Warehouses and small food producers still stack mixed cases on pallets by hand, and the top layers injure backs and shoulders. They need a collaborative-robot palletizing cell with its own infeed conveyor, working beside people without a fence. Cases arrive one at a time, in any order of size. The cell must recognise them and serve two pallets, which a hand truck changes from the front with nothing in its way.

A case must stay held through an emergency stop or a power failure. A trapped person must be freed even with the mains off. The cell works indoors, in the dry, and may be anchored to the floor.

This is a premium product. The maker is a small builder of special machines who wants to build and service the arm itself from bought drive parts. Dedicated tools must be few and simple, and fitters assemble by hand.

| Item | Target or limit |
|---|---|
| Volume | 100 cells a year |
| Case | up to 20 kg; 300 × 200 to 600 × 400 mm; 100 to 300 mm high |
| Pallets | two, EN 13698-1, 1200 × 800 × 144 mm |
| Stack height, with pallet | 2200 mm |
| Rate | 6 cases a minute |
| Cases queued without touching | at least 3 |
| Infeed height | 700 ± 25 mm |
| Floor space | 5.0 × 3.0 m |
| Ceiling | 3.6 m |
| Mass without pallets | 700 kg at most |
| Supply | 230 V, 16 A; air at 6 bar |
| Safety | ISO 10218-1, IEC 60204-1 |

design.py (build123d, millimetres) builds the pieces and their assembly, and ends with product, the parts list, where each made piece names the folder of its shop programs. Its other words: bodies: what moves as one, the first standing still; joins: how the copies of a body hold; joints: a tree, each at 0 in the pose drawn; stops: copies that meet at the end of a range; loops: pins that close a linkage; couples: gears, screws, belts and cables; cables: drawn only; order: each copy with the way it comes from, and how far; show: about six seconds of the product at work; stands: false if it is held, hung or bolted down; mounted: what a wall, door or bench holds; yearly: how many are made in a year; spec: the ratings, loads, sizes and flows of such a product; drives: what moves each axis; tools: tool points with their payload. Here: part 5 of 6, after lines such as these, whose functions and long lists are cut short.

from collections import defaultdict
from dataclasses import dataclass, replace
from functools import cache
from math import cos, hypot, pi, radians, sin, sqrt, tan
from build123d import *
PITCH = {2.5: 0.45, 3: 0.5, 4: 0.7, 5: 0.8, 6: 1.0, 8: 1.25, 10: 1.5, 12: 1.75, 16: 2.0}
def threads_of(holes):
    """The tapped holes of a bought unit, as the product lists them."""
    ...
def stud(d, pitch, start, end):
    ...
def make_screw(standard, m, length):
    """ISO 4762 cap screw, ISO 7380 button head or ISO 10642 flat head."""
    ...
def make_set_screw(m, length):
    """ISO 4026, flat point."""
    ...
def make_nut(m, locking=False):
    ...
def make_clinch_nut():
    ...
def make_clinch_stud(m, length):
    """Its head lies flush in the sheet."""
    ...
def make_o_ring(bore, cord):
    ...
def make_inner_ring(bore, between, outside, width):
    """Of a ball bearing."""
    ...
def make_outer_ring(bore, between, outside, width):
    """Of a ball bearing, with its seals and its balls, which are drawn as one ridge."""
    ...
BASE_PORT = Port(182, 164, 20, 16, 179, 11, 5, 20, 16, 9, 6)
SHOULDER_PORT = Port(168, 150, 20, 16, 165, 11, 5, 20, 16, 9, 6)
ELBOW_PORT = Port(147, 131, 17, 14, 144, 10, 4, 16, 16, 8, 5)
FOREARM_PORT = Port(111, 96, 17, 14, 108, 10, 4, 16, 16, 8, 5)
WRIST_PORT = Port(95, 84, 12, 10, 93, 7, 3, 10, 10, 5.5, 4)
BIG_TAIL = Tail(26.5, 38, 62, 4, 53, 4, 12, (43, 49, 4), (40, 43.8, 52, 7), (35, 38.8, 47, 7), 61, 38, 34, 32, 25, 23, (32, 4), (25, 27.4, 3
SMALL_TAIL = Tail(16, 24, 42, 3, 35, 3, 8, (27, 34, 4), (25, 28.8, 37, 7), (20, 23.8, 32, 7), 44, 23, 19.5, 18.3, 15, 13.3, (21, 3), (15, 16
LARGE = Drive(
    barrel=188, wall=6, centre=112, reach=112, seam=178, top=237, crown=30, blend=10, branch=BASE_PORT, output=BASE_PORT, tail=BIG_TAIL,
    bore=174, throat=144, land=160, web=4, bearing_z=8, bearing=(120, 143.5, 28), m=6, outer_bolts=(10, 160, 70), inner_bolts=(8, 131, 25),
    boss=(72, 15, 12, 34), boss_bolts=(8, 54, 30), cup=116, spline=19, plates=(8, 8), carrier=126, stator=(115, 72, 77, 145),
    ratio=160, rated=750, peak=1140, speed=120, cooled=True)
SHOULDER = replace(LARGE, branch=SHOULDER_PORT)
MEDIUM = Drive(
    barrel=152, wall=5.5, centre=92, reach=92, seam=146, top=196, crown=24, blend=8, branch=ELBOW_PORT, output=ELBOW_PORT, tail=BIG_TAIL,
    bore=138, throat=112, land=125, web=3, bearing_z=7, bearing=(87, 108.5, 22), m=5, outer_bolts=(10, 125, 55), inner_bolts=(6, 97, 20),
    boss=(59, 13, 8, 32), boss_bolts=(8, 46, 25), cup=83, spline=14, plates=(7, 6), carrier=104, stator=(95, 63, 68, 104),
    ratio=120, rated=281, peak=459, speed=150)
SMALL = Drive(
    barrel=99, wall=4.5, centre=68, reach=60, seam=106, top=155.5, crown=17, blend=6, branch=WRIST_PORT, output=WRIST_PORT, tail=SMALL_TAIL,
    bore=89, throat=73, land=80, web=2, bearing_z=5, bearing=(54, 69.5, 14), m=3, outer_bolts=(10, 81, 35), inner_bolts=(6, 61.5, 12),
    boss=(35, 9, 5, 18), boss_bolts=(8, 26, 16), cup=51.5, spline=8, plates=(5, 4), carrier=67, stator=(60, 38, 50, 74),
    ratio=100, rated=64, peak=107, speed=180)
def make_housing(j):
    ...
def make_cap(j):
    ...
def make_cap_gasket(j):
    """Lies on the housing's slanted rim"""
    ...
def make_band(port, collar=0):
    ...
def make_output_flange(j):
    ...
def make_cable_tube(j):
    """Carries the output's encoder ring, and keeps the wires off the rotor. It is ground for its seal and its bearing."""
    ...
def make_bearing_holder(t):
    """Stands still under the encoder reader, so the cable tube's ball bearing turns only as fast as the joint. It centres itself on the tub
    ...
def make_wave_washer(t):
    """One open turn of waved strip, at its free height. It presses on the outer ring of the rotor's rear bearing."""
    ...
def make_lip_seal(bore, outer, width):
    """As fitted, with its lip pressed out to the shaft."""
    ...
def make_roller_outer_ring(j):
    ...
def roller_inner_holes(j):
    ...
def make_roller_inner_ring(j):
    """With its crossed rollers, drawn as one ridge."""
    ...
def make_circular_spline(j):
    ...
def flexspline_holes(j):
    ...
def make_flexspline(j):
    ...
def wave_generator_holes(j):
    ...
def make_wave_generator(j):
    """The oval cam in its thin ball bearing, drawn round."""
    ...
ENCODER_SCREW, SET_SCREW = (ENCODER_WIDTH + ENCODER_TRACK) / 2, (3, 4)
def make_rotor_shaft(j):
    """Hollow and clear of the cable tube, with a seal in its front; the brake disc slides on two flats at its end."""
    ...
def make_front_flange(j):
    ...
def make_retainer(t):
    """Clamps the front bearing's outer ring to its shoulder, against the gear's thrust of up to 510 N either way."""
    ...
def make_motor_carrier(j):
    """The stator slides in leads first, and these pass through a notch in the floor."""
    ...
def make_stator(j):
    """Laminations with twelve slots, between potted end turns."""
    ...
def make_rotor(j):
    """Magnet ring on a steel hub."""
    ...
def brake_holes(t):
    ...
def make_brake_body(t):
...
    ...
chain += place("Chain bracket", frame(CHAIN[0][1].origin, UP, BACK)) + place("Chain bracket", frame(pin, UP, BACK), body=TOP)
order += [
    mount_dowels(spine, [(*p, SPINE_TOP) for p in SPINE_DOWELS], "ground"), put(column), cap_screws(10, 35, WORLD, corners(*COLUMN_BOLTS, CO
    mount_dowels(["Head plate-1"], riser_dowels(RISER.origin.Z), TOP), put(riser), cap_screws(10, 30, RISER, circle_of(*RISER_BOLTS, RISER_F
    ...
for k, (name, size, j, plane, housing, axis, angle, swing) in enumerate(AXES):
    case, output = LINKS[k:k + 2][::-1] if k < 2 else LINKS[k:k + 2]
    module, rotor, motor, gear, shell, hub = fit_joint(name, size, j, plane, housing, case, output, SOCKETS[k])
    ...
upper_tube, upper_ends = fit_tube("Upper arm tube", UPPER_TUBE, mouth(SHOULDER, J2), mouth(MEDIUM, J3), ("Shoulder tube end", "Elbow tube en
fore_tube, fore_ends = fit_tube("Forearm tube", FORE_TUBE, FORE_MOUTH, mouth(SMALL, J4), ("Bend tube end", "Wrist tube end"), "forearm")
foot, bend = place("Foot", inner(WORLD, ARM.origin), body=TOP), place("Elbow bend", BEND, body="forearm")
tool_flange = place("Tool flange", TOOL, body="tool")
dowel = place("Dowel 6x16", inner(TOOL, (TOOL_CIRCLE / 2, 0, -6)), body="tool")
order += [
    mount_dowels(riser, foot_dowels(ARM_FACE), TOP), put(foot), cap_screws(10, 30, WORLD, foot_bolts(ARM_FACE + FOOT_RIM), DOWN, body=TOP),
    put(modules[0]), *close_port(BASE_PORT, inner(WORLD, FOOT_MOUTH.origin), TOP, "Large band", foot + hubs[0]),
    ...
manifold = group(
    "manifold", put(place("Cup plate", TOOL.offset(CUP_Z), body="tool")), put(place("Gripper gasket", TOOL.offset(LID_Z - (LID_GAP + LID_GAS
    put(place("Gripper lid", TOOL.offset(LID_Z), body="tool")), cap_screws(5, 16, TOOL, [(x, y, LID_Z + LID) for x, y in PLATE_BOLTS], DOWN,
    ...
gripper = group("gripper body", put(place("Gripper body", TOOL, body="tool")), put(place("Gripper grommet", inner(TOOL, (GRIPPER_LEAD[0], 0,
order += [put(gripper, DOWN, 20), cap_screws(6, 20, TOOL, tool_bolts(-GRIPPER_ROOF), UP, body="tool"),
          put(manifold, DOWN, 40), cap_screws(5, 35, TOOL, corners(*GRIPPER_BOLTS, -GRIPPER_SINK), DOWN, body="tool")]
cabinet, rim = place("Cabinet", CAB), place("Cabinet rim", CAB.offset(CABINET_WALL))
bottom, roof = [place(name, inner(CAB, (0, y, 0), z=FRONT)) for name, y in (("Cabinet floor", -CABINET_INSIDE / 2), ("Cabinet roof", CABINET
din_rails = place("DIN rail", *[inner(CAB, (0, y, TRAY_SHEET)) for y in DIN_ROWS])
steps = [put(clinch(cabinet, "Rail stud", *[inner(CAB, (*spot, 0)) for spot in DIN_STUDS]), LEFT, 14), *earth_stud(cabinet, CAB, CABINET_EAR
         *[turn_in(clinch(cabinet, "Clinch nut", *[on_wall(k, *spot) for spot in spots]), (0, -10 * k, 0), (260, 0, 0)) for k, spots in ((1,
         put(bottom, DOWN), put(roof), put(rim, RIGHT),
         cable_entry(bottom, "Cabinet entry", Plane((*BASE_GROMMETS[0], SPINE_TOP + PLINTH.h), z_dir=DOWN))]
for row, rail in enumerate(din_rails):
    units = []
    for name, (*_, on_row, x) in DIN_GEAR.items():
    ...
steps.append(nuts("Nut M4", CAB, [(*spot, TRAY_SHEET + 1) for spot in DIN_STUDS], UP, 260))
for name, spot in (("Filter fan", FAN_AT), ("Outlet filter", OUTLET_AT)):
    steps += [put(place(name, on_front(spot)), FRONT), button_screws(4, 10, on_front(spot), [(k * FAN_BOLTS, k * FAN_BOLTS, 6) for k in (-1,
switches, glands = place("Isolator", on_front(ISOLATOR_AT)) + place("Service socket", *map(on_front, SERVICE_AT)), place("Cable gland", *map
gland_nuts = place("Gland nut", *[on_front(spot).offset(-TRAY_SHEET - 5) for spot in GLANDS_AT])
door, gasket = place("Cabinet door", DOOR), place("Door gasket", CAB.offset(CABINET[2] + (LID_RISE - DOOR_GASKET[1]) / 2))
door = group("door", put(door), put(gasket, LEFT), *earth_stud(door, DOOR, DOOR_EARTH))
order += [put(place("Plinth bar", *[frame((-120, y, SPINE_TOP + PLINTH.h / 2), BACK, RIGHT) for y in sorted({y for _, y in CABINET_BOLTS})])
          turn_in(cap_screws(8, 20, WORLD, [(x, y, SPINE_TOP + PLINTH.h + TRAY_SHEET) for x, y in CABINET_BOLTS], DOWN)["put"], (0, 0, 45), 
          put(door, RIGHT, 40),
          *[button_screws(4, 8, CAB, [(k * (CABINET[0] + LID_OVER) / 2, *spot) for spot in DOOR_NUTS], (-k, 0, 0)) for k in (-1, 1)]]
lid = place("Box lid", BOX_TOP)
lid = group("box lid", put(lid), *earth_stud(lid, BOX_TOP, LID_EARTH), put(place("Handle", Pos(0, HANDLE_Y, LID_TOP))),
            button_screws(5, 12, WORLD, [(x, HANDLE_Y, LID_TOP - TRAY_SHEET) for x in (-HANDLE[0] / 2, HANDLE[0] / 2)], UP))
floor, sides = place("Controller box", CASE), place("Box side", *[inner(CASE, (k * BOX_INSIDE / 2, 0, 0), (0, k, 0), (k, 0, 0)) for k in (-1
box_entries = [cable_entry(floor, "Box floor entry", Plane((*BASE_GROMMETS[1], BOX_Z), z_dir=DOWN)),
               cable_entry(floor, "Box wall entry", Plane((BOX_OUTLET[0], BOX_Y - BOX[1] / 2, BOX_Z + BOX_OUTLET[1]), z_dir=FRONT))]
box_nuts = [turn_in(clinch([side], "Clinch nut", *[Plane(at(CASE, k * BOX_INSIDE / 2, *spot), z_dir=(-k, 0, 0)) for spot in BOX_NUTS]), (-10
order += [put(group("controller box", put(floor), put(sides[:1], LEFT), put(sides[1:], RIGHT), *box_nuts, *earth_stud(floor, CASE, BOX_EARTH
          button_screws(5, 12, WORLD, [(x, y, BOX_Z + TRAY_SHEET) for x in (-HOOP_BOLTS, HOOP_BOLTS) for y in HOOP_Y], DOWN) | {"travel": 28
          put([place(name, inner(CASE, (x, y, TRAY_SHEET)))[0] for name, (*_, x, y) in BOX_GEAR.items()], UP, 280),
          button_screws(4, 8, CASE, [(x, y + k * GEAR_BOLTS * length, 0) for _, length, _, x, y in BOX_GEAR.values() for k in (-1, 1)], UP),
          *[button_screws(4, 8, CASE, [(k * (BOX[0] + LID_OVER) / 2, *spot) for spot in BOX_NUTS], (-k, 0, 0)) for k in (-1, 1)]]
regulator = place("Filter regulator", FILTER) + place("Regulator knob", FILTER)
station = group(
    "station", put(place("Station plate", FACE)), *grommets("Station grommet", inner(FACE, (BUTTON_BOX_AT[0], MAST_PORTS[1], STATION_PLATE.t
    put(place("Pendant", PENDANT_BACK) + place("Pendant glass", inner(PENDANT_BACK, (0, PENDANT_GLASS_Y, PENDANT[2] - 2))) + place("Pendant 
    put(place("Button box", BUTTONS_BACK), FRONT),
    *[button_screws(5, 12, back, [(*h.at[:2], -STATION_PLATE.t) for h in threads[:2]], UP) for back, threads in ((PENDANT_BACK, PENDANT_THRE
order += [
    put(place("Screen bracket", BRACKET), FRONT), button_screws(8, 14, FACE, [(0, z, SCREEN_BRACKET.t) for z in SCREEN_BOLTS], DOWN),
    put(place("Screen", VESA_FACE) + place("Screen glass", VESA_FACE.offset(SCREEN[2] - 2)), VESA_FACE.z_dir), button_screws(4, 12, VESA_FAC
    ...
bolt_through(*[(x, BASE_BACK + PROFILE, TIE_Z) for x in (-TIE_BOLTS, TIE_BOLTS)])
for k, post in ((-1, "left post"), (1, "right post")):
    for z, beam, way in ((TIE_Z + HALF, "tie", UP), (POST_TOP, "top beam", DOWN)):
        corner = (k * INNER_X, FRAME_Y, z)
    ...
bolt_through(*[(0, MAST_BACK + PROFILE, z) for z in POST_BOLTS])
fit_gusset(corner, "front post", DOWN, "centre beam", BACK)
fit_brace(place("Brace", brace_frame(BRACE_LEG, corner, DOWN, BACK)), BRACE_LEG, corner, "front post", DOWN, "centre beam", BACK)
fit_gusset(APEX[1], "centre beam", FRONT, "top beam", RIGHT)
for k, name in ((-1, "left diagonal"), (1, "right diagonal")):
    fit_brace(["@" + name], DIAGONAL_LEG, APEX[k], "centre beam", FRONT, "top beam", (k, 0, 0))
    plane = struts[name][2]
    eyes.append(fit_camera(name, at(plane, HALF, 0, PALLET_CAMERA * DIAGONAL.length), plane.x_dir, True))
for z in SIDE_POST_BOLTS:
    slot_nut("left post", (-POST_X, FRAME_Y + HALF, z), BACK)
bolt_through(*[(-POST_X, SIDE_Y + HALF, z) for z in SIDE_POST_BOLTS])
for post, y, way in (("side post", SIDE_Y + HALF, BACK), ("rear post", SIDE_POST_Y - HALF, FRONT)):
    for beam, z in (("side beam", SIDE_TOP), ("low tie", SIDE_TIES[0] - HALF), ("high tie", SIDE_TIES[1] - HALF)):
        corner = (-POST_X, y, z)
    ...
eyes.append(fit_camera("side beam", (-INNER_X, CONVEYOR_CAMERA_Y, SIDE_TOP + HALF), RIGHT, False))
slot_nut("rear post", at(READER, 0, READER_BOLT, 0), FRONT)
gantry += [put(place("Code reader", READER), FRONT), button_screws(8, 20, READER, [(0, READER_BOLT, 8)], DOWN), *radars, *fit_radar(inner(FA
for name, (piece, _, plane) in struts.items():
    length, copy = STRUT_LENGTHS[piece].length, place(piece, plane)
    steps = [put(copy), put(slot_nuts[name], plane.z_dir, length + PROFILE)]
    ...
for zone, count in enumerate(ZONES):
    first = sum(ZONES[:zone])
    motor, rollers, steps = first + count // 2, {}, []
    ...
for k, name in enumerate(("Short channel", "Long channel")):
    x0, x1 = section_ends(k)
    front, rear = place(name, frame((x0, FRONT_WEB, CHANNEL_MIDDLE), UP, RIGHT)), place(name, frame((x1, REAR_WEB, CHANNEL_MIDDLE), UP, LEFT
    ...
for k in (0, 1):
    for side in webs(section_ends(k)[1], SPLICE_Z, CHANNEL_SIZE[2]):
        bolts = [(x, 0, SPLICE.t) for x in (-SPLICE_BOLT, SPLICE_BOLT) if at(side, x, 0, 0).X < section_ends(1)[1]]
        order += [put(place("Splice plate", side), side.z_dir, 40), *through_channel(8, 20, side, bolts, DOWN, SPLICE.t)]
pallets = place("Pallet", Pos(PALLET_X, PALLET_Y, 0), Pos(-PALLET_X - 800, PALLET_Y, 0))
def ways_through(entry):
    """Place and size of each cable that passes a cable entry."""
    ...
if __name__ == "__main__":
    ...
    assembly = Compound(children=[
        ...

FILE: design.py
        *[spot * make_sheet(RAIL_CAP) for spot in places["Rail cap"]],  # Rail cap
        *[spot * make_sheet(LUG) for spot in places["Foot lug"]],  # Foot lug
        *[spot * make_sheet(DECK) for spot in places["Deck"]],  # Deck
        *[spot * make_sheet(SPINE_PLATE) for spot in places["Spine"]],  # Spine
        *[spot * make_sheet(MAST_FOOT) for spot in places["Mast foot"]],  # Mast foot
        *[spot * make_sheet(MAST_FLANGE) for spot in places["Mast flange"]],  # Mast flange
        *[spot * make_sheet(LAMP_BOX_CAP) for spot in places["Lamp box cap"]],  # Lamp box cap
        *[spot * make_sheet(CHAIN_ARM) for spot in places["Chain arm"]],  # Chain arm
        *[spot * make_sheet(CABINET_BODY) for spot in places["Cabinet"]],  # Cabinet
        *[spot * make_sheet(CABINET_FLOOR) for spot in places["Cabinet floor"]],  # Cabinet floor
        *[spot * make_sheet(CABINET_ROOF) for spot in places["Cabinet roof"]],  # Cabinet roof
        *[spot * make_sheet(CABINET_RIM) for spot in places["Cabinet rim"]],  # Cabinet rim
        *[spot * make_sheet(CABINET_DOOR) for spot in places["Cabinet door"]],  # Cabinet door
        *[spot * make_door_gasket() for spot in places["Door gasket"]],  # Door gasket
        *[spot * make_sheet(BOX_BODY) for spot in places["Controller box"]],  # Controller box
        *[spot * make_sheet(BOX_SIDE) for spot in places["Box side"]],  # Box side
        *[spot * make_sheet(BOX_LID) for spot in places["Box lid"]],  # Box lid
        *[spot * make_sheet(SCREEN_BRACKET) for spot in places["Screen bracket"]],  # Screen bracket
        *[spot * make_sheet(STATION_PLATE) for spot in places["Station plate"]],  # Station plate
        *[spot * make_hoop() for spot in places["Hoop"]],  # Hoop
        *[spot * make_levelling_foot(*BASE_FOOT) for spot in places["Levelling foot"]],  # Levelling foot
        *[spot * make_foot_cap() for spot in places["Foot cap"]],  # Foot cap
        *[spot * make_levelling_foot(*GANTRY_FOOT) for spot in places["Gantry foot"]],  # Gantry foot
        *[spot * make_nut(4) for spot in places["Nut M4"]],  # Nut M4
        *[spot * make_nut(5) for spot in places["Nut M5"]],  # Nut M5
        *[spot * make_nut(12) for spot in places["Nut M12"]],  # Nut M12
        *[spot * make_nut(16) for spot in places["Nut M16"]],  # Nut M16
        *[spot * make_nut(6, True) for spot in places["Lock nut M6"]],  # Lock nut M6
        *[spot * make_nut(8, True) for spot in places["Lock nut M8"]],  # Lock nut M8
        *[spot * make_clinch_nut() for spot in places["Clinch nut"]],  # Clinch nut
        *[spot * make_clinch_stud(4, 10) for spot in places["Rail stud"]],  # Rail stud
        *[spot * make_clinch_stud(EARTH_STUD, 12) for spot in places["Earth stud"]],  # Earth stud
        *[spot * make_o_ring(*PORT_RING) for spot in places["Port ring"]],  # Port ring
        *[spot * make_cable_entry(ways_through("Cabinet entry")) for spot in places["Cabinet entry"]],  # Cabinet entry
        *[spot * make_cable_entry(ways_through("Box floor entry")) for spot in places["Box floor entry"]],  # Box floor entry
        *[spot * make_cable_entry(ways_through("Box wall entry")) for spot in places["Box wall entry"]],  # Box wall entry
        *[spot * make_grommet(CABLE_HOLE, SPINE_TOP - DECK_Z) for spot in places["Deck bush"]],  # Deck bush

        *[spot * make_stage(OUTER_STAGE) for spot in places["Outer tube"]],  # Outer tube
        *[spot * make_stage(MIDDLE_STAGE) for spot in places["Middle tube"]],  # Middle tube
        *[spot * make_stage(INNER_STAGE) for spot in places["Inner tube"]],  # Inner tube
        *[spot * make_plate(COLUMN_PLATE) for spot in places["Column plate"]],  # Column plate
        *[spot * make_plate(HEAD_PLATE) for spot in places["Head plate"]],  # Head plate
        *[spot * make_riser() for spot in places["Riser"]],  # Riser
        *[spot * make_bar(CHAIN_BLOCK) for spot in places["Chain block"]],  # Chain block
        *[spot * make_chain_link(True) for spot in places["Chain inner link"]],  # Chain inner link
        *[spot * make_chain_link(False) for spot in places["Chain outer link"]],  # Chain outer link
        *[spot * make_chain_link(False, True) for spot in places["Chain bracket"]],  # Chain bracket
        *[spot * make_connector(RISER_SOCKET[0], *ARM_PLUG) for spot in places["Arm connector"]],  # Arm connector
        *[spot * make_foot() for spot in places["Foot"]],  # Foot
        *[spot * make_housing(LARGE) for spot in places["Base housing"]],  # Base housing
        *[spot * make_housing(SHOULDER) for spot in places["Shoulder housing"]],  # Shoulder housing
        *[spot * make_housing(MEDIUM) for spot in places["Elbow housing"]],  # Elbow housing
        *[spot * make_housing(SMALL) for spot in places["Wrist housing"]],  # Wrist housing
        *[spot * make_elbow_bend() for spot in places["Elbow bend"]],  # Elbow bend
        *[spot * make_circular_spline(LARGE) for spot in places["Large circular spline"]],  # Large circular spline
        *[spot * make_flexspline(LARGE) for spot in places["Large flexspline"]],  # Large flexspline
        *[spot * make_wave_generator(LARGE) for spot in places["Large wave generator"]],  # Large wave generator
        *[spot * make_roller_outer_ring(LARGE) for spot in places["Large roller outer ring"]],  # Large roller outer ring
        *[spot * make_roller_inner_ring(LARGE) for spot in places["Large roller inner ring"]],  # Large roller inner ring
        *[spot * make_stator(LARGE) for spot in places["Large stator"]],  # Large stator
        *[spot * make_rotor(LARGE) for spot in places["Large rotor"]],  # Large rotor
        *[spot * make_lip_seal(LARGE.land, LARGE.bore, LARGE.bearing_z - 1) for spot in places["Large output seal"]],  # Large output seal
        *[spot * make_output_flange(LARGE) for spot in places["Large output flange"]],  # Large output flange
        *[spot * make_cable_tube(LARGE) for spot in places["Large cable tube"]],  # Large cable tube
        *[spot * make_rotor_shaft(LARGE) for spot in places["Large rotor shaft"]],  # Large rotor shaft
        *[spot * make_front_flange(LARGE) for spot in places["Large front flange"]],  # Large front flange
        *[spot * make_motor_carrier(LARGE) for spot in places["Large motor carrier"]],  # Large motor carrier
        *[spot * make_cap_gasket(LARGE) for spot in places["Large cap gasket"]],  # Large cap gasket
        *[spot * make_cap(LARGE) for spot in places["Large cap"]],  # Large cap
        *[spot * make_circular_spline(MEDIUM) for spot in places["Medium circular spline"]],  # Medium circular spline
        *[spot * make_flexspline(MEDIUM) for spot in places["Medium flexspline"]],  # Medium flexspline
        *[spot * make_wave_generator(MEDIUM) for spot in places["Medium wave generator"]],  # Medium wave generator
        *[spot * make_roller_outer_ring(MEDIUM) for spot in places["Medium roller outer ring"]],  # Medium roller outer ring
        *[spot * make_roller_inner_ring(MEDIUM) for spot in places["Medium roller inner ring"]],  # Medium roller inner ring
        *[spot * make_stator(MEDIUM) for spot in places["Medium stator"]],  # Medium stator
        *[spot * make_rotor(MEDIUM) for spot in places["Medium rotor"]],  # Medium rotor
        *[spot * make_lip_seal(MEDIUM.land, MEDIUM.bore, MEDIUM.bearing_z - 1) for spot in places["Medium output seal"]],  # Medium output seal
        *[spot * make_output_flange(MEDIUM) for spot in places["Medium output flange"]],  # Medium output flange
        *[spot * make_cable_tube(MEDIUM) for spot in places["Medium cable tube"]],  # Medium cable tube
        *[spot * make_rotor_shaft(MEDIUM) for spot in places["Medium rotor shaft"]],  # Medium rotor shaft
        *[spot * make_front_flange(MEDIUM) for spot in places["Medium front flange"]],  # Medium front flange
        *[spot * make_motor_carrier(MEDIUM) for spot in places["Medium motor carrier"]],  # Medium motor carrier
        *[spot * make_cap_gasket(MEDIUM) for spot in places["Medium cap gasket"]],  # Medium cap gasket
        *[spot * make_cap(MEDIUM) for spot in places["Medium cap"]],  # Medium cap
        *[spot * make_circular_spline(SMALL) for spot in places["Small circular spline"]],  # Small circular spline
        *[spot * make_flexspline(SMALL) for spot in places["Small flexspline"]],  # Small flexspline
        *[spot * make_wave_generator(SMALL) for spot in places["Small wave generator"]],  # Small wave generator
        *[spot * make_roller_outer_ring(SMALL) for spot in places["Small roller outer ring"]],  # Small roller outer ring
        *[spot * make_roller_inner_ring(SMALL) for spot in places["Small roller inner ring"]],  # Small roller inner ring
        *[spot * make_stator(SMALL) for spot in places["Small stator"]],  # Small stator
        *[spot * make_rotor(SMALL) for spot in places["Small rotor"]],  # Small rotor
        *[spot * make_lip_seal(SMALL.land, SMALL.bore, SMALL.bearing_z - 1) for spot in places["Small output seal"]],  # Small output seal
        *[spot * make_output_flange(SMALL) for spot in places["Small output flange"]],  # Small output flange
        *[spot * make_cable_tube(SMALL) for spot in places["Small cable tube"]],  # Small cable tube
        *[spot * make_rotor_shaft(SMALL) for spot in places["Small rotor shaft"]],  # Small rotor shaft
        *[spot * make_front_flange(SMALL) for spot in places["Small front flange"]],  # Small front flange
        *[spot * make_motor_carrier(SMALL) for spot in places["Small motor carrier"]],  # Small motor carrier
        *[spot * make_cap_gasket(SMALL) for spot in places["Small cap gasket"]],  # Small cap gasket
        *[spot * make_cap(SMALL) for spot in places["Small cap"]],  # Small cap
        *[spot * make_brake_body(BIG_TAIL) for spot in places["Base brake"]],  # Base brake
        *[spot * make_brake_disc(BIG_TAIL) for spot in places["Base brake disc"]],  # Base brake disc
        *[spot * make_brake_body(BIG_TAIL) for spot in places["Large brake"]],  # Large brake
        *[spot * make_brake_disc(BIG_TAIL) for spot in places["Large brake disc"]],  # Large brake disc
        *[spot * make_brake_body(BIG_TAIL) for spot in places["Medium brake"]],  # Medium brake
        *[spot * make_brake_disc(BIG_TAIL) for spot in places["Medium brake disc"]],  # Medium brake disc
        *[spot * make_encoder_ring(BIG_TAIL, BIG_TAIL.end) for spot in places["Large motor encoder ring"]],  # Large motor encoder ring
        *[spot * make_encoder_ring(BIG_TAIL, BIG_TAIL.tube) for spot in places["Large output encoder ring"]],  # Large output encoder ring
        *[spot * make_encoder_reader(BIG_TAIL) for spot in places["Large encoder reader"]],  # Large encoder reader
        *[spot * make_lip_seal(*BIG_TAIL.seal) for spot in places["Large shaft seal"]],  # Large shaft seal
        *[spot * make_lip_seal(BIG_TAIL.tube, *BIG_TAIL.tube_seal) for spot in places["Large tube seal"]],  # Large tube seal
        *[spot * make_bearing_holder(BIG_TAIL) for spot in places["Large bearing holder"]],  # Large bearing holder
        *[spot * make_retainer(BIG_TAIL) for spot in places["Large retainer"]],  # Large retainer
        *[spot * make_wave_washer(BIG_TAIL) for spot in places["Large wave washer"]],  # Large wave washer
        *[spot * make_drive_board(BIG_TAIL) for spot in places["Large drive board"]],  # Large drive board
        *[spot * make_heat_plate(BIG_TAIL) for spot in places["Heat plate"]],  # Heat plate
        *[spot * make_heat_pad() for spot in places["Heat pad"]],  # Heat pad
        *[spot * make_cable_plate(BIG_TAIL) for spot in places["Large cable plate"]],  # Large cable plate
        *[spot * make_brake_body(SMALL_TAIL) for spot in places["Small brake"]],  # Small brake
        *[spot * make_brake_disc(SMALL_TAIL) for spot in places["Small brake disc"]],  # Small brake disc
        *[spot * make_encoder_ring(SMALL_TAIL, SMALL_TAIL.end) for spot in places["Small motor encoder ring"]],  # Small motor encoder ring
        *[spot * make_encoder_ring(SMALL_TAIL, SMALL_TAIL.tube) for spot in places["Small output encoder ring"]],  # Small output encoder ring
        *[spot * make_encoder_reader(SMALL_TAIL) for spot in places["Small encoder reader"]],  # Small encoder reader
        *[spot * make_lip_seal(*SMALL_TAIL.seal) for spot in places["Small shaft seal"]],  # Small shaft seal
        *[spot * make_lip_seal(SMALL_TAIL.tube, *SMALL_TAIL.tube_seal) for spot in places["Small tube seal"]],  # Small tube seal
        *[spot * make_bearing_holder(SMALL_TAIL) for spot in places["Small bearing holder"]],  # Small bearing holder
        *[spot * make_retainer(SMALL_TAIL) for spot in places["Small retainer"]],  # Small retainer
        *[spot * make_wave_washer(SMALL_TAIL) for spot in places["Small wave washer"]],  # Small wave washer
        *[spot * make_drive_board(SMALL_TAIL) for spot in places["Small drive board"]],  # Small drive board
        *[spot * make_cable_plate(SMALL_TAIL) for spot in places["Small cable plate"]],  # Small cable plate
        *[spot * make_inner_ring(*BIG_TAIL.front_bearing) for spot in places["Bearing 6808 inner"]],  # Bearing 6808 inner
        *[spot * make_outer_ring(*BIG_TAIL.front_bearing) for spot in places["Bearing 6808 outer"]],  # Bearing 6808 outer
        *[spot * make_inner_ring(*BIG_TAIL.rear_bearing) for spot in places["Bearing 6807 inner"]],  # Bearing 6807 inner
        *[spot * make_outer_ring(*BIG_TAIL.rear_bearing) for spot in places["Bearing 6807 outer"]],  # Bearing 6807 outer
        *[spot * make_inner_ring(*SMALL_TAIL.front_bearing) for spot in places["Bearing 6805 inner"]],  # Bearing 6805 inner
        *[spot * make_outer_ring(*SMALL_TAIL.front_bearing) for spot in places["Bearing 6805 outer"]],  # Bearing 6805 outer
        *[spot * make_inner_ring(*SMALL_TAIL.rear_bearing) for spot in places["Bearing 6804 inner"]],  # Bearing 6804 inner
        *[spot * make_outer_ring(*SMALL_TAIL.rear_bearing) for spot in places["Bearing 6804 outer"]],  # Bearing 6804 outer
        *[spot * make_inner_ring(*BIG_TAIL.tube_bearing) for spot in places["Bearing 6705 inner"]],  # Bearing 6705 inner
        *[spot * make_outer_ring(*BIG_TAIL.tube_bearing) for spot in places["Bearing 6705 outer"]],  # Bearing 6705 outer
        *[spot * make_inner_ring(*SMALL_TAIL.tube_bearing) for spot in places["Bearing 6702 inner"]],  # Bearing 6702 inner
        *[spot * make_outer_ring(*SMALL_TAIL.tube_bearing) for spot in places["Bearing 6702 outer"]],  # Bearing 6702 outer
        *[spot * make_standoff(8) for spot in places["Standoff 8"]],  # Standoff 8
        *[spot * make_standoff(10) for spot in places["Standoff 10"]],  # Standoff 10
        *[spot * make_standoff(15) for spot in places["Standoff 15"]],  # Standoff 15
        *[spot * make_standoff(20) for spot in places["Standoff 20"]],  # Standoff 20
        *[spot * make_swivel() for spot in places["Hose swivel"]],  # Hose swivel
        *[spot * make_set_screw(*SET_SCREW) for spot in places["Set screw M3x4"]],  # Set screw M3x4
        *[spot * make_band(BASE_PORT) for spot in places["Large band"]],  # Large band
        *[spot * make_band(SHOULDER_PORT, UPPER_TUBE.collar) for spot in places["Shoulder tube band"]],  # Shoulder tube band
        *[spot * make_band(ELBOW_PORT, UPPER_TUBE.collar) for spot in places["Elbow tube band"]],  # Elbow tube band
        *[spot * make_band(ELBOW_PORT) for spot in places["Elbow band"]],  # Elbow band
        *[spot * make_band(FOREARM_PORT, FORE_TUBE.collar) for spot in places["Bend tube band"]],  # Bend tube band
        *[spot * make_band(WRIST_PORT, FORE_TUBE.collar) for spot in places["Wrist tube band"]],  # Wrist tube band
        *[spot * make_band(WRIST_PORT) for spot in places["Wrist band"]],  # Wrist band
        *[spot * make_link_tube(UPPER_TUBE) for spot in places["Upper arm tube"]],  # Upper arm tube
        *[spot * make_link_tube(FORE_TUBE) for spot in places["Forearm tube"]],  # Forearm tube
        *[spot * make_tube_end(UPPER_TUBE, SHOULDER_PORT) for spot in places["Shoulder tube end"]],  # Shoulder tube end
        *[spot * make_tube_end(UPPER_TUBE, ELBOW_PORT) for spot in places["Elbow tube end"]],  # Elbow tube end
        *[spot * make_tube_end(FORE_TUBE, FOREARM_PORT) for spot in places["Bend tube end"]],  # Bend tube end
        *[spot * make_tube_end(FORE_TUBE, WRIST_PORT) for spot in places["Wrist tube end"]],  # Wrist tube end
        *[spot * make_tool_flange() for spot in places["Tool flange"]],  # Tool flange
        *[spot * make_dowel(TOOL_DOWEL, 16) for spot in places["Dowel 6x16"]],  # Dowel 6x16
        *[spot * make_dowel(5, 16) for spot in places["Dowel 5x16"]],  # Dowel 5x16
        *[spot * make_dowel(4, 10) for spot in places["Dowel 4x10"]],  # Dowel 4x10
        *[spot * make_dowel(*TUBE_PIN) for spot in places["Dowel 4x8"]],  # Dowel 4x8
        *[spot * make_dowel(*MOUNT_DOWEL) for spot in places["Dowel 10x24"]],  # Dowel 10x24
        *[spot * make_diamond_pin() for spot in places["Diamond pin"]],  # Diamond pin
        *[spot * make_connector(8, 11, 16) for spot in places["Tool connector"]],  # Tool connector
        *[spot * make_gripper_body() for spot in places["Gripper body"]],  # Gripper body
        *[spot * make_grommet(GRIPPER_LEAD[1], GRIPPER_ROOF) for spot in places["Gripper grommet"]],  # Gripper grommet
        *[spot * make_gripper_lid(LID) for spot in places["Gripper lid"]],  # Gripper lid
        *[spot * make_gripper_lid(LID_GASKET) for spot in places["Gripper gasket"]],  # Gripper gasket
        *[spot * make_cup_plate() for spot in places["Cup plate"]],  # Cup plate
        *[spot * make_cup() for spot in places["Bellows cup"]],  # Bellows cup
        *[spot * make_ejector() for spot in places["Ejector"]],  # Ejector
        *[spot * make_din_rail() for spot in places["DIN rail"]],  # DIN rail
        *[spot * make_din_unit(*DIN_GEAR["Breaker"][:3]) for spot in places["Breaker"]],  # Breaker
        *[spot * make_din_unit(*DIN_GEAR["Contactor"][:3]) for spot in places["Contactor"]],  # Contactor
        *[spot * make_din_unit(*DIN_GEAR["Drive contactor"][:3]) for spot in places["Drive contactor"]],  # Drive contactor
        *[spot * make_din_unit(*DIN_GEAR["Safety controller"][:3]) for spot in places["Safety controller"]],  # Safety controller
        *[spot * make_din_unit(*DIN_GEAR["24 V supply"][:3]) for spot in places["24 V supply"]],  # 24 V supply
        *[spot * make_din_unit(*DIN_GEAR["Terminal strip"][:3]) for spot in places["Terminal strip"]],  # Terminal strip
        *[spot * make_din_unit(*DIN_GEAR["Vision computer"][:3]) for spot in places["Vision computer"]],  # Vision computer
        *[spot * make_din_unit(*DIN_GEAR["Network switch"][:3]) for spot in places["Network switch"]],  # Network switch
        *[spot * make_din_unit(*DIN_GEAR["Standby supply"][:3]) for spot in places["Standby supply"]],  # Standby supply
        *[spot * make_box_unit(*BOX_GEAR["48 V supply"][:3]) for spot in places["48 V supply"]],  # 48 V supply
        *[spot * make_box_unit(*BOX_GEAR["Arm controller"][:3]) for spot in places["Arm controller"]],  # Arm controller
        *[spot * make_box_unit(*BOX_GEAR["Lift driver"][:3]) for spot in places["Lift driver"]],  # Lift driver
        *[spot * make_box_unit(*BOX_GEAR["Arm contactor"][:3]) for spot in places["Arm contactor"]],  # Arm contactor
        *[spot * make_box_unit(*BOX_GEAR["Fuse block"][:3]) for spot in places["Fuse block"]],  # Fuse block
        *[spot * make_filter(True) for spot in places["Filter fan"]],  # Filter fan
        *[spot * make_filter(False) for spot in places["Outlet filter"]],  # Outlet filter
        *[spot * make_isolator() for spot in places["Isolator"]],  # Isolator
        *[spot * make_service_socket() for spot in places["Service socket"]],  # Service socket
        *[spot * make_gland() for spot in places["Cable gland"]],  # Cable gland
        *[spot * make_grommet(MAST_HOLE, MAST.wall) for spot in places["Mast grommet"]],  # Mast grommet
        *[spot * make_grommet(MAST_HOLE, STATION_PLATE.t) for spot in places["Station grommet"]],  # Station grommet
        *[spot * make_grommet(BUS_HOLE[2], CHANNEL_SIZE[2]) for spot in places["Channel grommet"]],  # Channel grommet
        *[spot * make_gland_nut() for spot in places["Gland nut"]],  # Gland nut
        *[spot * make_handle() for spot in places["Handle"]],  # Handle
        *[spot * make_screen() for spot in places["Screen"]],  # Screen
        *[spot * make_glass(*SCREEN_GLASS) for spot in places["Screen glass"]],  # Screen glass
        *[spot * make_button("mushroom") for spot in places["Pendant stop"]],  # Pendant stop
        *[spot * make_pendant() for spot in places["Pendant"]],  # Pendant

        *[spot * make_glass(*PENDANT_GLASS) for spot in places["Pendant glass"]],  # Pendant glass
        *[spot * make_pendant_key() for spot in places["Pendant key"]],  # Pendant key
        *[spot * make_button_box() for spot in places["Button box"]],  # Button box
        *[spot * make_button("flush") for spot in places["Blue button"]],  # Blue button
        *[spot * make_button("flush") for spot in places["Black button"]],  # Black button
        *[spot * make_button("flush") for spot in places["Release button"]],  # Release button
        *[spot * make_button("flush") for spot in places["Green button"]],  # Green button
        *[spot * make_button("selector") for spot in places["Selector"]],  # Selector
        *[spot * make_button("mushroom") for spot in places["Stop button"]],  # Stop button
        *[spot * make_lamp_base() for spot in places["Lamp base"]],  # Lamp base
        *[spot * make_lamp_lens() for spot in places["Lamp lens"]],  # Lamp lens
        *[spot * make_regulator() for spot in places["Filter regulator"]],  # Filter regulator
        *[spot * make_regulator_knob() for spot in places["Regulator knob"]],  # Regulator knob
        *[spot * make_air_valve() for spot in places["Air valve"]],  # Air valve
        *[spot * make_strut(FLOOR_TIE) for spot in places["Floor tie"]],  # Floor tie
        *[spot * make_strut(POST) for spot in places["Post"]],  # Post
        *[spot * make_strut(TOP_BEAM) for spot in places["Top beam"]],  # Top beam
        *[spot * make_strut(FRONT_POST) for spot in places["Front post"]],  # Front post
        *[spot * make_strut(CENTRE_BEAM) for spot in places["Centre beam"]],  # Centre beam
        *[spot * make_strut(SIDE_POST) for spot in places["Side post"]],  # Side post
        *[spot * make_strut(REAR_POST) for spot in places["Rear post"]],  # Rear post
        *[spot * make_strut(SIDE_BEAM) for spot in places["Side beam"]],  # Side beam
        *[spot * make_strut(SIDE_TIE) for spot in places["Side tie"]],  # Side tie
        *[spot * make_strut(DIAGONAL) for spot in places["Diagonal"]],  # Diagonal
        *[spot * make_strut(BRACE) for spot in places["Brace"]],  # Brace
        *[spot * make_strut(SHORT_BRACE) for spot in places["Short brace"]],  # Short brace
        *[spot * make_slot_nut() for spot in places["Slot nut"]],  # Slot nut
        *[spot * make_sheet(SLOT_PLATE) for spot in places["Slot plate"]],  # Slot plate
        *[spot * make_gusset() for spot in places["Gusset"]],  # Gusset
        *[spot * make_end_cap() for spot in places["End cap"]],  # End cap
        *[spot * make_sheet(HANGER) for spot in places["Camera hanger"]],  # Camera hanger
        *[spot * make_sheet(RADAR_BRACKET) for spot in places["Radar bracket"]],  # Radar bracket
        *[spot * make_sheet(RADAR_BRACKET) for spot in places["Front radar bracket"]],  # Front radar bracket
        *[spot * make_camera() for spot in places["Camera"]],  # Camera
        *[spot * make_radar() for spot in places["Radar"]],  # Radar
        *[spot * make_code_reader() for spot in places["Code reader"]],  # Code reader
        *[spot * make_bar(SHORT_CHANNEL) for spot in places["Short channel"]],  # Short channel
        *[spot * make_bar(LONG_CHANNEL) for spot in places["Long channel"]],  # Long channel
        *[spot * make_bar(STAND_TIE) for spot in places["Stand tie"]],  # Stand tie
        *[spot * make_guide_rail() for spot in places["Guide rail"]],  # Guide rail
        *[spot * make_sheet(LEG) for spot in places["Conveyor leg"]],  # Conveyor leg
        *[spot * make_sheet(LEG_RIB) for spot in places["Leg rib"]],  # Leg rib
        *[spot * make_sheet(LEG_FOOT) for spot in places["Leg foot"]],  # Leg foot
        *[spot * make_sheet(BACK_PLATE) for spot in places["Back plate"]],  # Back plate
        *[spot * make_sheet(END_PLATE) for spot in places["End plate"]],  # End plate
        *[spot * make_bar(END_BAR) for spot in places["End bar"]],  # End bar
        *[spot * make_sheet(SPLICE) for spot in places["Splice plate"]],  # Splice plate
        *[spot * make_sheet(GUIDE_BRACKET) for spot in places["Guide bracket"]],  # Guide bracket
        *[spot * make_roller() for spot in places["Roller"]],  # Roller
        *[spot * make_axle(False) for spot in places["Roller axle"]],  # Roller axle
        *[spot * make_roller() for spot in places["Motor roller"]],  # Motor roller
        *[spot * make_axle(True) for spot in places["Motor roller axle"]],  # Motor roller axle
        *[spot * make_belt() for spot in places["Round belt"]],  # Round belt
        *[spot * make_zone_card() for spot in places["Zone card"]],  # Zone card
        *[spot * make_photo_eye() for spot in places["Photo-eye"]],  # Photo-eye
        *[spot * make_pallet() for spot in places["Pallet"]],  # Pallet
        *[spot * make_screw("ISO7380", 3, 8) for spot in places["Button screw M3x8"]],  # Button screw M3x8
        *[spot * make_screw("ISO7380", 4, 8) for spot in places["Button screw M4x8"]],  # Button screw M4x8
        *[spot * make_screw("ISO7380", 4, 10) for spot in places["Button screw M4x10"]],  # Button screw M4x10
        *[spot * make_screw("ISO7380", 4, 12) for spot in places["Button screw M4x12"]],  # Button screw M4x12
        *[spot * make_screw("ISO7380", 5, 8) for spot in places["Button screw M5x8"]],  # Button screw M5x8
        *[spot * make_screw("ISO7380", 5, 12) for spot in places["Button screw M5x12"]],  # Button screw M5x12
        *[spot * make_screw("ISO7380", 6, 10) for spot in places["Button screw M6x10"]],  # Button screw M6x10
        *[spot * make_screw("ISO7380", 6, 12) for spot in places["Button screw M6x12"]],  # Button screw M6x12
        *[spot * make_screw("ISO7380", 6, 16) for spot in places["Button screw M6x16"]],  # Button screw M6x16
        *[spot * make_screw("ISO7380", 6, 35) for spot in places["Button screw M6x35"]],  # Button screw M6x35
        *[spot * make_screw("ISO7380", 8, 12) for spot in places["Button screw M8x12"]],  # Button screw M8x12
        *[spot * make_screw("ISO7380", 8, 14) for spot in places["Button screw M8x14"]],  # Button screw M8x14
        *[spot * make_screw("ISO7380", 8, 16) for spot in places["Button screw M8x16"]],  # Button screw M8x16
        *[spot * make_screw("ISO7380", 8, 20) for spot in places["Button screw M8x20"]],  # Button screw M8x20
        *[spot * make_screw("ISO7380", 8, 60) for spot in places["Button screw M8x60"]],  # Button screw M8x60
        *[spot * make_screw("ISO4762", 3, 8) for spot in places["Cap screw M3x8"]],  # Cap screw M3x8
        *[spot * make_screw("ISO4762", 3, 12) for spot in places["Cap screw M3x12"]],  # Cap screw M3x12
        *[spot * make_screw("ISO4762", 3, 20) for spot in places["Cap screw M3x20"]],  # Cap screw M3x20
        *[spot * make_screw("ISO4762", 3, 35) for spot in places["Cap screw M3x35"]],  # Cap screw M3x35
        *[spot * make_screw("ISO4762", 4, 12) for spot in places["Cap screw M4x12"]],  # Cap screw M4x12
        *[spot * make_screw("ISO4762", 4, 25) for spot in places["Cap screw M4x25"]],  # Cap screw M4x25
        *[spot * make_screw("ISO4762", 5, 16) for spot in places["Cap screw M5x16"]],  # Cap screw M5x16
        *[spot * make_screw("ISO4762", 5, 20) for spot in places["Cap screw M5x20"]],  # Cap screw M5x20
        *[spot * make_screw("ISO4762", 5, 35) for spot in places["Cap screw M5x35"]],  # Cap screw M5x35
        *[spot * make_screw("ISO4762", 5, 55) for spot in places["Cap screw M5x55"]],  # Cap screw M5x55
        *[spot * make_screw("ISO4762", 6, 12) for spot in places["Cap screw M6x12"]],  # Cap screw M6x12
        *[spot * make_screw("ISO4762", 6, 20) for spot in places["Cap screw M6x20"]],  # Cap screw M6x20
        *[spot * make_screw("ISO4762", 6, 25) for spot in places["Cap screw M6x25"]],  # Cap screw M6x25
        *[spot * make_screw("ISO4762", 6, 70) for spot in places["Cap screw M6x70"]],  # Cap screw M6x70
        *[spot * make_screw("ISO4762", 8, 20) for spot in places["Cap screw M8x20"]],  # Cap screw M8x20
        *[spot * make_screw("ISO4762", 8, 25) for spot in places["Cap screw M8x25"]],  # Cap screw M8x25
        *[spot * make_screw("ISO4762", 10, 25) for spot in places["Cap screw M10x25"]],  # Cap screw M10x25
        *[spot * make_screw("ISO4762", 10, 30) for spot in places["Cap screw M10x30"]],  # Cap screw M10x30
        *[spot * make_screw("ISO4762", 10, 35) for spot in places["Cap screw M10x35"]],  # Cap screw M10x35
        *[spot * make_screw("ISO4762", 12, 30) for spot in places["Cap screw M12x30"]],  # Cap screw M12x30
        *[spot * make_screw("ISO10642", 3, 10) for spot in places["Flat screw M3x10"]],  # Flat screw M3x10
        *[spot * make_screw("ISO10642", 4, 16) for spot in places["Flat screw M4x16"]],  # Flat screw M4x16
        *[spot * make_screw("ISO10642", 5, 16) for spot in places["Flat screw M5x16"]],  # Flat screw M5x16
        *[spot * make_screw("ISO10642", 8, 30) for spot in places["Flat screw M8x30"]],  # Flat screw M8x30
    ])

STEEL, ALLOY, EXTRUDED, CASTING, RUBBER = "mild steel S235", "aluminium 6061-T6", "aluminium 6063-T6", "aluminium A356", "rubber EPDM"
GREY, WHITE, BLACK = "#8b817e paint", "#e2dadb paint", "#1b1b1d paint"
COLUMN = "telescopic lifting column actuator, a 24 V 150 W motor to each stage, stroke 450 a stage, 2500 N, 40 mm/s, 1400 N m while moving, with preloaded guides, brakes, encoders and limit switches"


def made(material, finish, **more):
    return {"material": material, "finish": finish, **more}


def bought(name, finish, grams, **more):
    return {"bought": name, "finish": finish, "grams": grams, **more}


pieces = {
    "Side rail": made(STEEL, GREY),
    "End tube": made(STEEL, GREY),
    "Cross tube": made(STEEL, GREY),
    "Mast": made(STEEL, GREY),
    "Lamp box": made(STEEL, GREY),
    "Plinth bar": made(STEEL, GREY),
    "Rail cap": made(STEEL, GREY),
    "Foot lug": made(STEEL, GREY),
    "Deck": made(STEEL, GREY),
    "Spine": made(STEEL, GREY),
    "Mast foot": made(STEEL, GREY),
    "Mast flange": made(STEEL, GREY),
    "Lamp box cap": made(STEEL, GREY),
    "Chain arm": made(STEEL, GREY),
    "Cabinet": made(STEEL, GREY),
    "Cabinet floor": made(STEEL, GREY),
    "Cabinet roof": made(STEEL, GREY),
    "Cabinet rim": made(STEEL, GREY),
    "Cabinet door": made(STEEL, GREY),
    "Door gasket": bought("self-adhesive closed-cell EPDM foam tape 12 x 3", "black rubber", 12, material="foam"),
    "Controller box": made(STEEL, GREY),
    "Box side": made(STEEL, GREY),
    "Box lid": made(STEEL, GREY),
    "Screen bracket": made(STEEL, GREY),
    "Station plate": made(STEEL, GREY),
    "Hoop": made(STEEL, GREY),
    "Levelling foot": bought("levelling foot M16, pad 84, with two floor holes", "zinc steel", 800, threads=[stud(16, PITCH[16], 38, BASE_FOOT[2])]),
    "Foot cap": bought("domed protective cap for nut M16", "#8b817e plastic", 55, material="LDPE"),
    "Gantry foot": bought("levelling foot M12, pad 76, with two floor holes", "zinc steel", 550, threads=[stud(12, PITCH[12], 38, GANTRY_FOOT[2])]),
    "Nut M4": {"bought": "ISO4032 M4"},
    "Nut M5": {"bought": "ISO4032 M5"},
    "Nut M12": {"bought": "ISO4032 M12"},
    "Nut M16": {"bought": "ISO4032 M16"},
    "Lock nut M6": {"bought": "ISO7040 M6"},
    "Lock nut M8": {"bought": "ISO7040 M8"},
    "Clinch nut": {"bought": "CLINCH M4"},
    "Rail stud": {"bought": "STUD M4x10"},
    "Earth stud": {"bought": "STUD M5x12"},
    "Port ring": {"bought": "ORING 12x2"},
    "Cabinet entry": bought("split cable entry grommet 50 for 22 cables, with strain relief", "black rubber", 22, material=RUBBER),
    "Box floor entry": bought("split cable entry grommet 50 for 8 cables, with strain relief", "black rubber", 22, material=RUBBER),
    "Box wall entry": bought("split cable entry grommet 50 for 8 cables, with strain relief", "black rubber", 22, material=RUBBER),
    "Deck bush": bought("rubber cable bush 50, groove 24", "black rubber", 12, material=RUBBER),
    "Outer tube": bought(COLUMN, GREY, 13000, threads=threads_of(stage_holes(OUTER_STAGE))),
    "Middle tube": bought(COLUMN, GREY, 9000),
    "Inner tube": bought(COLUMN, GREY, 7000, threads=threads_of(stage_holes(INNER_STAGE))),
    "Column plate": made(ALLOY, GREY),
    "Head plate": made(ALLOY, GREY),
    "Riser": made(ALLOY, GREY),
    "Chain block": made(ALLOY, "aluminium"),
    "Chain inner link": bought("energy chain 38 x 55, pitch 48", "#6f6763 plastic", 26),
    "Chain outer link": bought("energy chain 38 x 55, pitch 48", "#6f6763 plastic", 26),
    "Chain bracket": bought("energy chain 38 x 55, pitch 48", "#6f6763 plastic", 26),
    "Arm connector": bought("keyed hybrid connector M25, 48 V, 6 contacts of 60 A, 6 of 5 A and air", "nickel", 210, threads=[stud(RISER_SOCKET[0], 1.5, 0, -6)]),
    "Diamond pin": bought("diamond locating pin 10 x 24, hardened and ground, shank 10.05, head 9.94", "steel", 12),
    "Foot": made(ALLOY, "aluminium"),
    "Base housing": made(CASTING, WHITE),
    "Shoulder housing": made(CASTING, WHITE),
    "Elbow housing": made(CASTING, WHITE),
    "Wrist housing": made(CASTING, WHITE),
    "Elbow bend": made(CASTING, WHITE),
    "Large circular spline": bought("strain wave reducer size 45, 160:1", "steel", 1900),
    "Large flexspline": bought("strain wave reducer size 45, 160:1", "steel", 410, threads=threads_of(flexspline_holes(LARGE))),
    "Large wave generator": bought("strain wave reducer size 45, 160:1", "steel", 1100, threads=threads_of(wave_generator_holes(LARGE))),
    "Large roller outer ring": bought("crossed roller bearing 120x174x28 with mounting holes", "steel", 1500),
    "Large roller inner ring": bought("crossed roller bearing 120x174x28 with mounting holes", "steel", 990, threads=threads_of(roller_inner_holes(LARGE))),
    "Large stator": bought("frameless motor 115 x 68, 48 V 2 kW, 6.3 N m", "copper", 2900),
    "Large rotor": bought("frameless motor 115 x 68, 48 V 2 kW, 6.3 N m", "nickel", 1000),
    "Large output seal": bought("radial shaft seal 160x174x7", "black rubber", 30, material="rubber NBR"),
    "Large output flange": made("aluminium 7075-T6", "aluminium"),
    "Large cable tube": made("stainless steel 304", "stainless steel"),
    "Large rotor shaft": made("steel C45", "steel"),
    "Large front flange": made(ALLOY, "aluminium"),
    "Large motor carrier": made(ALLOY, "aluminium"),
    "Large cap gasket": made("foam", "black rubber"),
    "Large cap": made("PC-ABS", "#2433a8 plastic"),
    "Medium circular spline": bought("strain wave reducer size 32, 120:1", "steel", 1020),
    "Medium flexspline": bought("strain wave reducer size 32, 120:1", "steel", 195, threads=threads_of(flexspline_holes(MEDIUM))),
    "Medium wave generator": bought("strain wave reducer size 32, 120:1", "steel", 400, threads=threads_of(wave_generator_holes(MEDIUM))),
    "Medium roller outer ring": bought("crossed roller bearing 87x138x22 with mounting holes", "steel", 900),
    "Medium roller inner ring": bought("crossed roller bearing 87x138x22 with mounting holes", "steel", 530, threads=threads_of(roller_inner_holes(MEDIUM))),
    "Medium stator": bought("frameless motor 95 x 36, 48 V 1 kW, 3.2 N m", "copper", 950),
    "Medium rotor": bought("frameless motor 95 x 36, 48 V 1 kW, 3.2 N m", "nickel", 310),
    "Medium output seal": bought("radial shaft seal 125x138x6", "black rubber", 20, material="rubber NBR"),
    "Medium output flange": made("aluminium 7075-T6", "aluminium"),
    "Medium cable tube": made("stainless steel 304", "stainless steel"),
    "Medium rotor shaft": made("steel C45", "steel"),
    "Medium front flange": made(ALLOY, "aluminium"),
    "Medium motor carrier": made(ALLOY, "aluminium"),
    "Medium cap gasket": made("foam", "black rubber"),
    "Medium cap": made("PC-ABS", "#2433a8 plastic"),
    "Small circular spline": bought("strain wave reducer size 20, 100:1", "steel", 255),
    "Small flexspline": bought("strain wave reducer size 20, 100:1", "steel", 62, threads=threads_of(flexspline_holes(SMALL))),
    "Small wave generator": bought("strain wave reducer size 20, 100:1", "steel", 85, threads=threads_of(wave_generator_holes(SMALL))),
    "Small roller outer ring": bought("crossed roller bearing 54x89x14 with mounting holes", "steel", 240),
    "Small roller inner ring": bought("crossed roller bearing 54x89x14 with mounting holes", "steel", 155, threads=threads_of(roller_inner_holes(SMALL))),
    "Small stator": bought("frameless motor 60 x 24, 48 V 280 W, 0.9 N m", "copper", 260),
    "Small rotor": bought("frameless motor 60 x 24, 48 V 280 W, 0.9 N m", "nickel", 80),
    "Small output seal": bought("radial shaft seal 80x89x4", "black rubber", 6, material="rubber NBR"),
    "Small output flange": made("aluminium 7075-T6", "aluminium"),
    "Small cable tube": made("stainless steel 304", "stainless steel"),
    "Small rotor shaft": made("steel C45", "steel"),
    "Small front flange": made(ALLOY, "aluminium"),
    "Small motor carrier": made(ALLOY, "aluminium"),
    "Small cap gasket": made("foam", "black rubber"),
    "Small cap": made("PC-ABS", "#2433a8 plastic"),
    "Base brake": bought("spring-applied brake 5 N m, 24 V 14 W", "blackened steel", 800, threads=threads_of(brake_holes(BIG_TAIL))),
    "Base brake disc": bought("spring-applied brake 5 N m, 24 V 14 W", "steel", 140),
    "Large brake": bought("spring-applied brake 9 N m, 24 V 18 W", "blackened steel", 800, threads=threads_of(brake_holes(BIG_TAIL))),
    "Large brake disc": bought("spring-applied brake 9 N m, 24 V 18 W", "steel", 140),
    "Medium brake": bought("spring-applied brake 7.5 N m, 24 V 14 W", "blackened steel", 800, threads=threads_of(brake_holes(BIG_TAIL))),
    "Medium brake disc": bought("spring-applied brake 7.5 N m, 24 V 14 W", "steel", 140),
    "Large motor encoder ring": bought("magnetic encoder ring, 17 bit, large rotor", "blackened steel", 45, threads=threads_of(encoder_ring_holes(BIG_TAIL.end))),
    "Large output encoder ring": bought("absolute magnetic encoder ring, 20 bit, large output", "blackened steel", 45, threads=threads_of(encoder_ring_holes(BIG_TAIL.tube))),
    "Large encoder reader": bought("dual encoder read head, large, 3.3 V 0.2 W, SSI", "green plastic", 30),
    "Large shaft seal": bought("radial shaft seal 43x49x4", "black rubber", 3, material="rubber NBR"),
    "Large tube seal": bought("radial shaft seal 25x32x4", "black rubber", 2, material="rubber NBR"),
    "Large bearing holder": made(ALLOY, "aluminium"),
    "Large retainer": made(STEEL, "zinc steel"),
    "Large wave washer": bought("wave spring washer for a bearing of 47", "blackened steel", 0.8, material="spring steel", flexible=True),
    "Large drive board": made("FR4", "green plastic"),
    "Heat plate": made("aluminium 1050-H14", "aluminium"),
    "Heat pad": bought("self-adhesive insulating thermal gap pad 9 x 60 x 2, 6 W/mK", "light grey rubber", 3, material="silicone rubber"),
    "Large cable plate": made("aluminium 5052-H32", "aluminium"),
    "Small brake": bought("spring-applied brake 2 N m, 24 V 7 W", "blackened steel", 250, threads=threads_of(brake_holes(SMALL_TAIL))),
    "Small brake disc": bought("spring-applied brake 2 N m, 24 V 7 W", "steel", 50),
    "Small motor encoder ring": bought("magnetic encoder ring, 17 bit, small rotor", "blackened steel", 16, threads=threads_of(encoder_ring_holes(SMALL_TAIL.end))),
    "Small output encoder ring": bought("absolute magnetic encoder ring, 20 bit, small output", "blackened steel", 16, threads=threads_of(encoder_ring_holes(SMALL_TAIL.tube))),
    "Small encoder reader": bought("dual encoder read head, small, 3.3 V 0.2 W, SSI", "green plastic", 12),
    "Small shaft seal": bought("radial shaft seal 27x34x4", "black rubber", 3, material="rubber NBR"),
    "Small tube seal": bought("radial shaft seal 15x21x3", "black rubber", 1, material="rubber NBR"),
    "Small bearing holder": made(ALLOY, "aluminium"),
    "Small retainer": made(STEEL, "zinc steel"),
    "Small wave washer": bought("wave spring washer for a bearing of 32", "blackened steel", 0.5, material="spring steel", flexible=True),
    "Small drive board": made("FR4", "green plastic"),
    "Small cable plate": made("aluminium 5052-H32", "aluminium"),
    "Bearing 6808 inner": bought("ball bearing 6808-2RS 40x52x7, clearance C3", "steel", 11),

    "Bearing 6808 outer": bought("ball bearing 6808-2RS 40x52x7, clearance C3", "steel", 20),
    "Bearing 6807 inner": bought("ball bearing 6807-2RS 35x47x7", "steel", 11),
    "Bearing 6807 outer": bought("ball bearing 6807-2RS 35x47x7", "steel", 20),
    "Bearing 6805 inner": bought("ball bearing 6805-2RS 25x37x7, clearance C3", "steel", 9),
    "Bearing 6805 outer": bought("ball bearing 6805-2RS 25x37x7, clearance C3", "steel", 13),
    "Bearing 6804 inner": {"bought": "BEARING 6804"},
    "Bearing 6804 outer": {"bought": "BEARING 6804"},
    "Bearing 6705 inner": bought("ball bearing 6705-2RS 25x32x4", "steel", 3),
    "Bearing 6705 outer": bought("ball bearing 6705-2RS 25x32x4", "steel", 4),
    "Bearing 6702 inner": bought("ball bearing 6702-2RS 15x21x4", "steel", 1.3),
    "Bearing 6702 outer": bought("ball bearing 6702-2RS 15x21x4", "steel", 2.2),
    "Standoff 8": bought("hexagon spacer M3 x 8, male and female", "brass", 2, threads=standoff_threads(8)),
    "Standoff 10": bought("hexagon spacer M3 x 10, male and female, stud 8", "brass", 2, threads=standoff_threads(10)),
    "Standoff 15": bought("hexagon spacer M3 x 15, male and female", "brass", 2, threads=standoff_threads(15)),
    "Standoff 20": bought("hexagon spacer M3 x 20, male and female", "brass", 3, threads=standoff_threads(20)),
    "Hose swivel": bought("rotary push-in elbow for hose 6, 10 bar, with bulkhead clamp nut", "nickel", 12),
    "Set screw M3x4": {"bought": "ISO4026 M3x4"},
    "Large band": made(RUBBER, "#2a3196 rubber"),
    "Shoulder tube band": made(RUBBER, "#2a3196 rubber"),
    "Elbow tube band": made(RUBBER, "#2a3196 rubber"),
    "Elbow band": made(RUBBER, "#2a3196 rubber"),
    "Bend tube band": made(RUBBER, "#2a3196 rubber"),
    "Wrist tube band": made(RUBBER, "#2a3196 rubber"),
    "Wrist band": made(RUBBER, "#c9c4c6 rubber"),
    "Upper arm tube": made(EXTRUDED, "aluminium"),
    "Forearm tube": made(EXTRUDED, "aluminium"),
    "Shoulder tube end": made(ALLOY, "aluminium"),
    "Elbow tube end": made(ALLOY, "aluminium"),
    "Bend tube end": made(ALLOY, "aluminium"),
    "Wrist tube end": made(ALLOY, "aluminium"),
    "Tool flange": made(ALLOY, "aluminium"),
    "Tool connector": bought("keyed tool connector M8, 24 V 4 A and CAN", "blackened steel", 8, threads=[stud(8, PITCH[8], 0, -6)]),
    "Gripper body": made(ALLOY, "#8f8c96 paint"),
    "Gripper grommet": bought("rubber grommet 6, groove 8", "black rubber", 1, material=RUBBER),
    "Gripper lid": made(ALLOY, "aluminium"),
    "Gripper gasket": made(RUBBER, "black rubber"),
    "Cup plate": made(ALLOY, "aluminium"),
    "Bellows cup": bought("bellows suction cup 32 with self-closing valve and sealing washer, M8", "#2fa52a plastic", 14, threads=[stud(8, PITCH[8], 0, CUP_STUD)]),
    "Ejector": bought("vacuum ejector 100 l/min with normally open valve, blow-off valve, vacuum switch and CAN module, 24 V 3 W, 4 to 6 bar", "black plastic", 120),
    "DIN rail": bought("DIN rail 35 x 7.5, EN 60715", "zinc steel", 150),
    "Breaker": bought("circuit breaker, 2 poles, 230 V 16 A, curve C, with rail clip", "light grey plastic", 240),
    "Contactor": bought("two-channel safety contactor 230 V 32 A, coil 24 V, with rail clip", "light grey plastic", 400),
    "Drive contactor": bought("two-channel safety contactor 24 V DC 40 A, coil 24 V, with rail clip", "light grey plastic", 520),
    "Safety controller": bought("two-channel safety controller with timed outputs and radar interface, 24 V 8 W, with rail clip", "light grey plastic", 450),
    "24 V supply": bought("power supply 230 V to 24 V 40 A, with rail clip", "light grey plastic", 1900),
    "Terminal strip": bought("fused terminal strip 24 V, with earth terminals, with rail clip", "light grey plastic", 180),
    "Vision computer": bought("fanless vision computer 24 V 120 W, with rail clip", "light grey plastic", 3200),
    "Network switch": bought("PoE network switch 24 V 120 W, 12 ports, with rail clip", "light grey plastic", 700),
    "Standby supply": bought("DC UPS 24 V 5 A with its 40 Wh battery, protection and thermistor, with rail clip", "light grey plastic", 850),
    "48 V supply": bought("power supply 230 V to 48 V 62 A, 125 A peak, with fan and brake chopper", "aluminium", 4200, threads=threads_of(unit_threads(BOX_GEAR["48 V supply"][1]))),
    "Arm controller": bought("robot controller 24 V 40 W, CAN master, with a two-channel safety output of 48 V 4 A and two limited outputs of 24 V 2 A", "aluminium", 2400, threads=threads_of(unit_threads(BOX_GEAR["Arm controller"][1]))),
    "Lift driver": bought("two-axis motor driver 24 V, 2 x 10 A", "aluminium", 500, threads=threads_of(unit_threads(BOX_GEAR["Lift driver"][1]))),
    "Arm contactor": bought("DC contactor 48 V 150 A with mirror contact, coil 24 V", "black plastic", 600, threads=threads_of(unit_threads(BOX_GEAR["Arm contactor"][1]))),
    "Fuse block": bought("covered fuse block 58 V, 3 x 25 A gG and 4 A, with return bar", "black plastic", 280, threads=threads_of(unit_threads(BOX_GEAR["Fuse block"][1]))),
    "Filter fan": bought("filter fan 24 V 5 W", "#b5aeac plastic", 330),
    "Outlet filter": bought("outlet filter 124", "#b5aeac plastic", 120),
    "Isolator": bought("main switch 230 V 32 A, with earth terminal and its clamp nut", "#5a4f45 plastic", 110),
    "Service socket": bought("panel data socket under a flap, with its clamp nut", "#b5aeac plastic", 45),
    "Cable gland": bought("cable gland M16 with strain relief", "black plastic", 9, threads=[stud(GLAND, 1.5, 0, -8)]),
    "Mast grommet": bought("rubber grommet 32, groove 8", "black rubber", 6, material=RUBBER),
    "Station grommet": bought("rubber grommet 32, groove 3", "black rubber", 5, material=RUBBER),
    "Channel grommet": bought("rubber grommet 12, groove 4", "black rubber", 1, material=RUBBER),
    "Gland nut": bought("lock nut M16 x 1.5", "black plastic", 2, threads=threads_of(GLAND_NUT)),
    "Handle": bought("bridge handle 120", "black plastic", 60, threads=threads_of(HANDLE_THREADS)),
    "Screen": bought("touch screen 22 inch, 24 V 30 W, VESA 100", "#5e5a5c plastic", 5200, threads=threads_of(SCREEN_THREADS)),
    "Screen glass": bought("touch screen 22 inch, 24 V 30 W, VESA 100", "#f6f2f6 plastic", 680),
    "Pendant stop": bought("teach pendant 12 inch, PoE 48 V 12 W", "#9c2226 plastic", 35, threads=[stud(22, 1.5, 0, -28)]),
    "Pendant": bought("teach pendant 12 inch, PoE 48 V 12 W", "#6a6668 plastic", 1300, threads=threads_of(PENDANT_THREADS)),
    "Pendant glass": bought("teach pendant 12 inch, PoE 48 V 12 W", "#d8ccd2 plastic", 220),
    "Pendant key": bought("teach pendant 12 inch, PoE 48 V 12 W", "white plastic", 1),
    "Button box": bought("push-button enclosure 148 x 228 x 76, seven holes", "#d4cfdd plastic", 420, threads=threads_of(BUTTON_BOX_THREADS)),
    "Blue button": bought("push button 22 mm, blue, 24 V", "#232a78 plastic", 35, threads=[stud(22, 1.5, 0, -28)]),
    "Black button": bought("push button 22 mm, black, 24 V", "#222226 plastic", 35, threads=[stud(22, 1.5, 0, -28)]),
    "Release button": bought("push button 22 mm, black, spring return, two make contacts, 24 V", "#222226 plastic", 35, threads=[stud(22, 1.5, 0, -28)]),
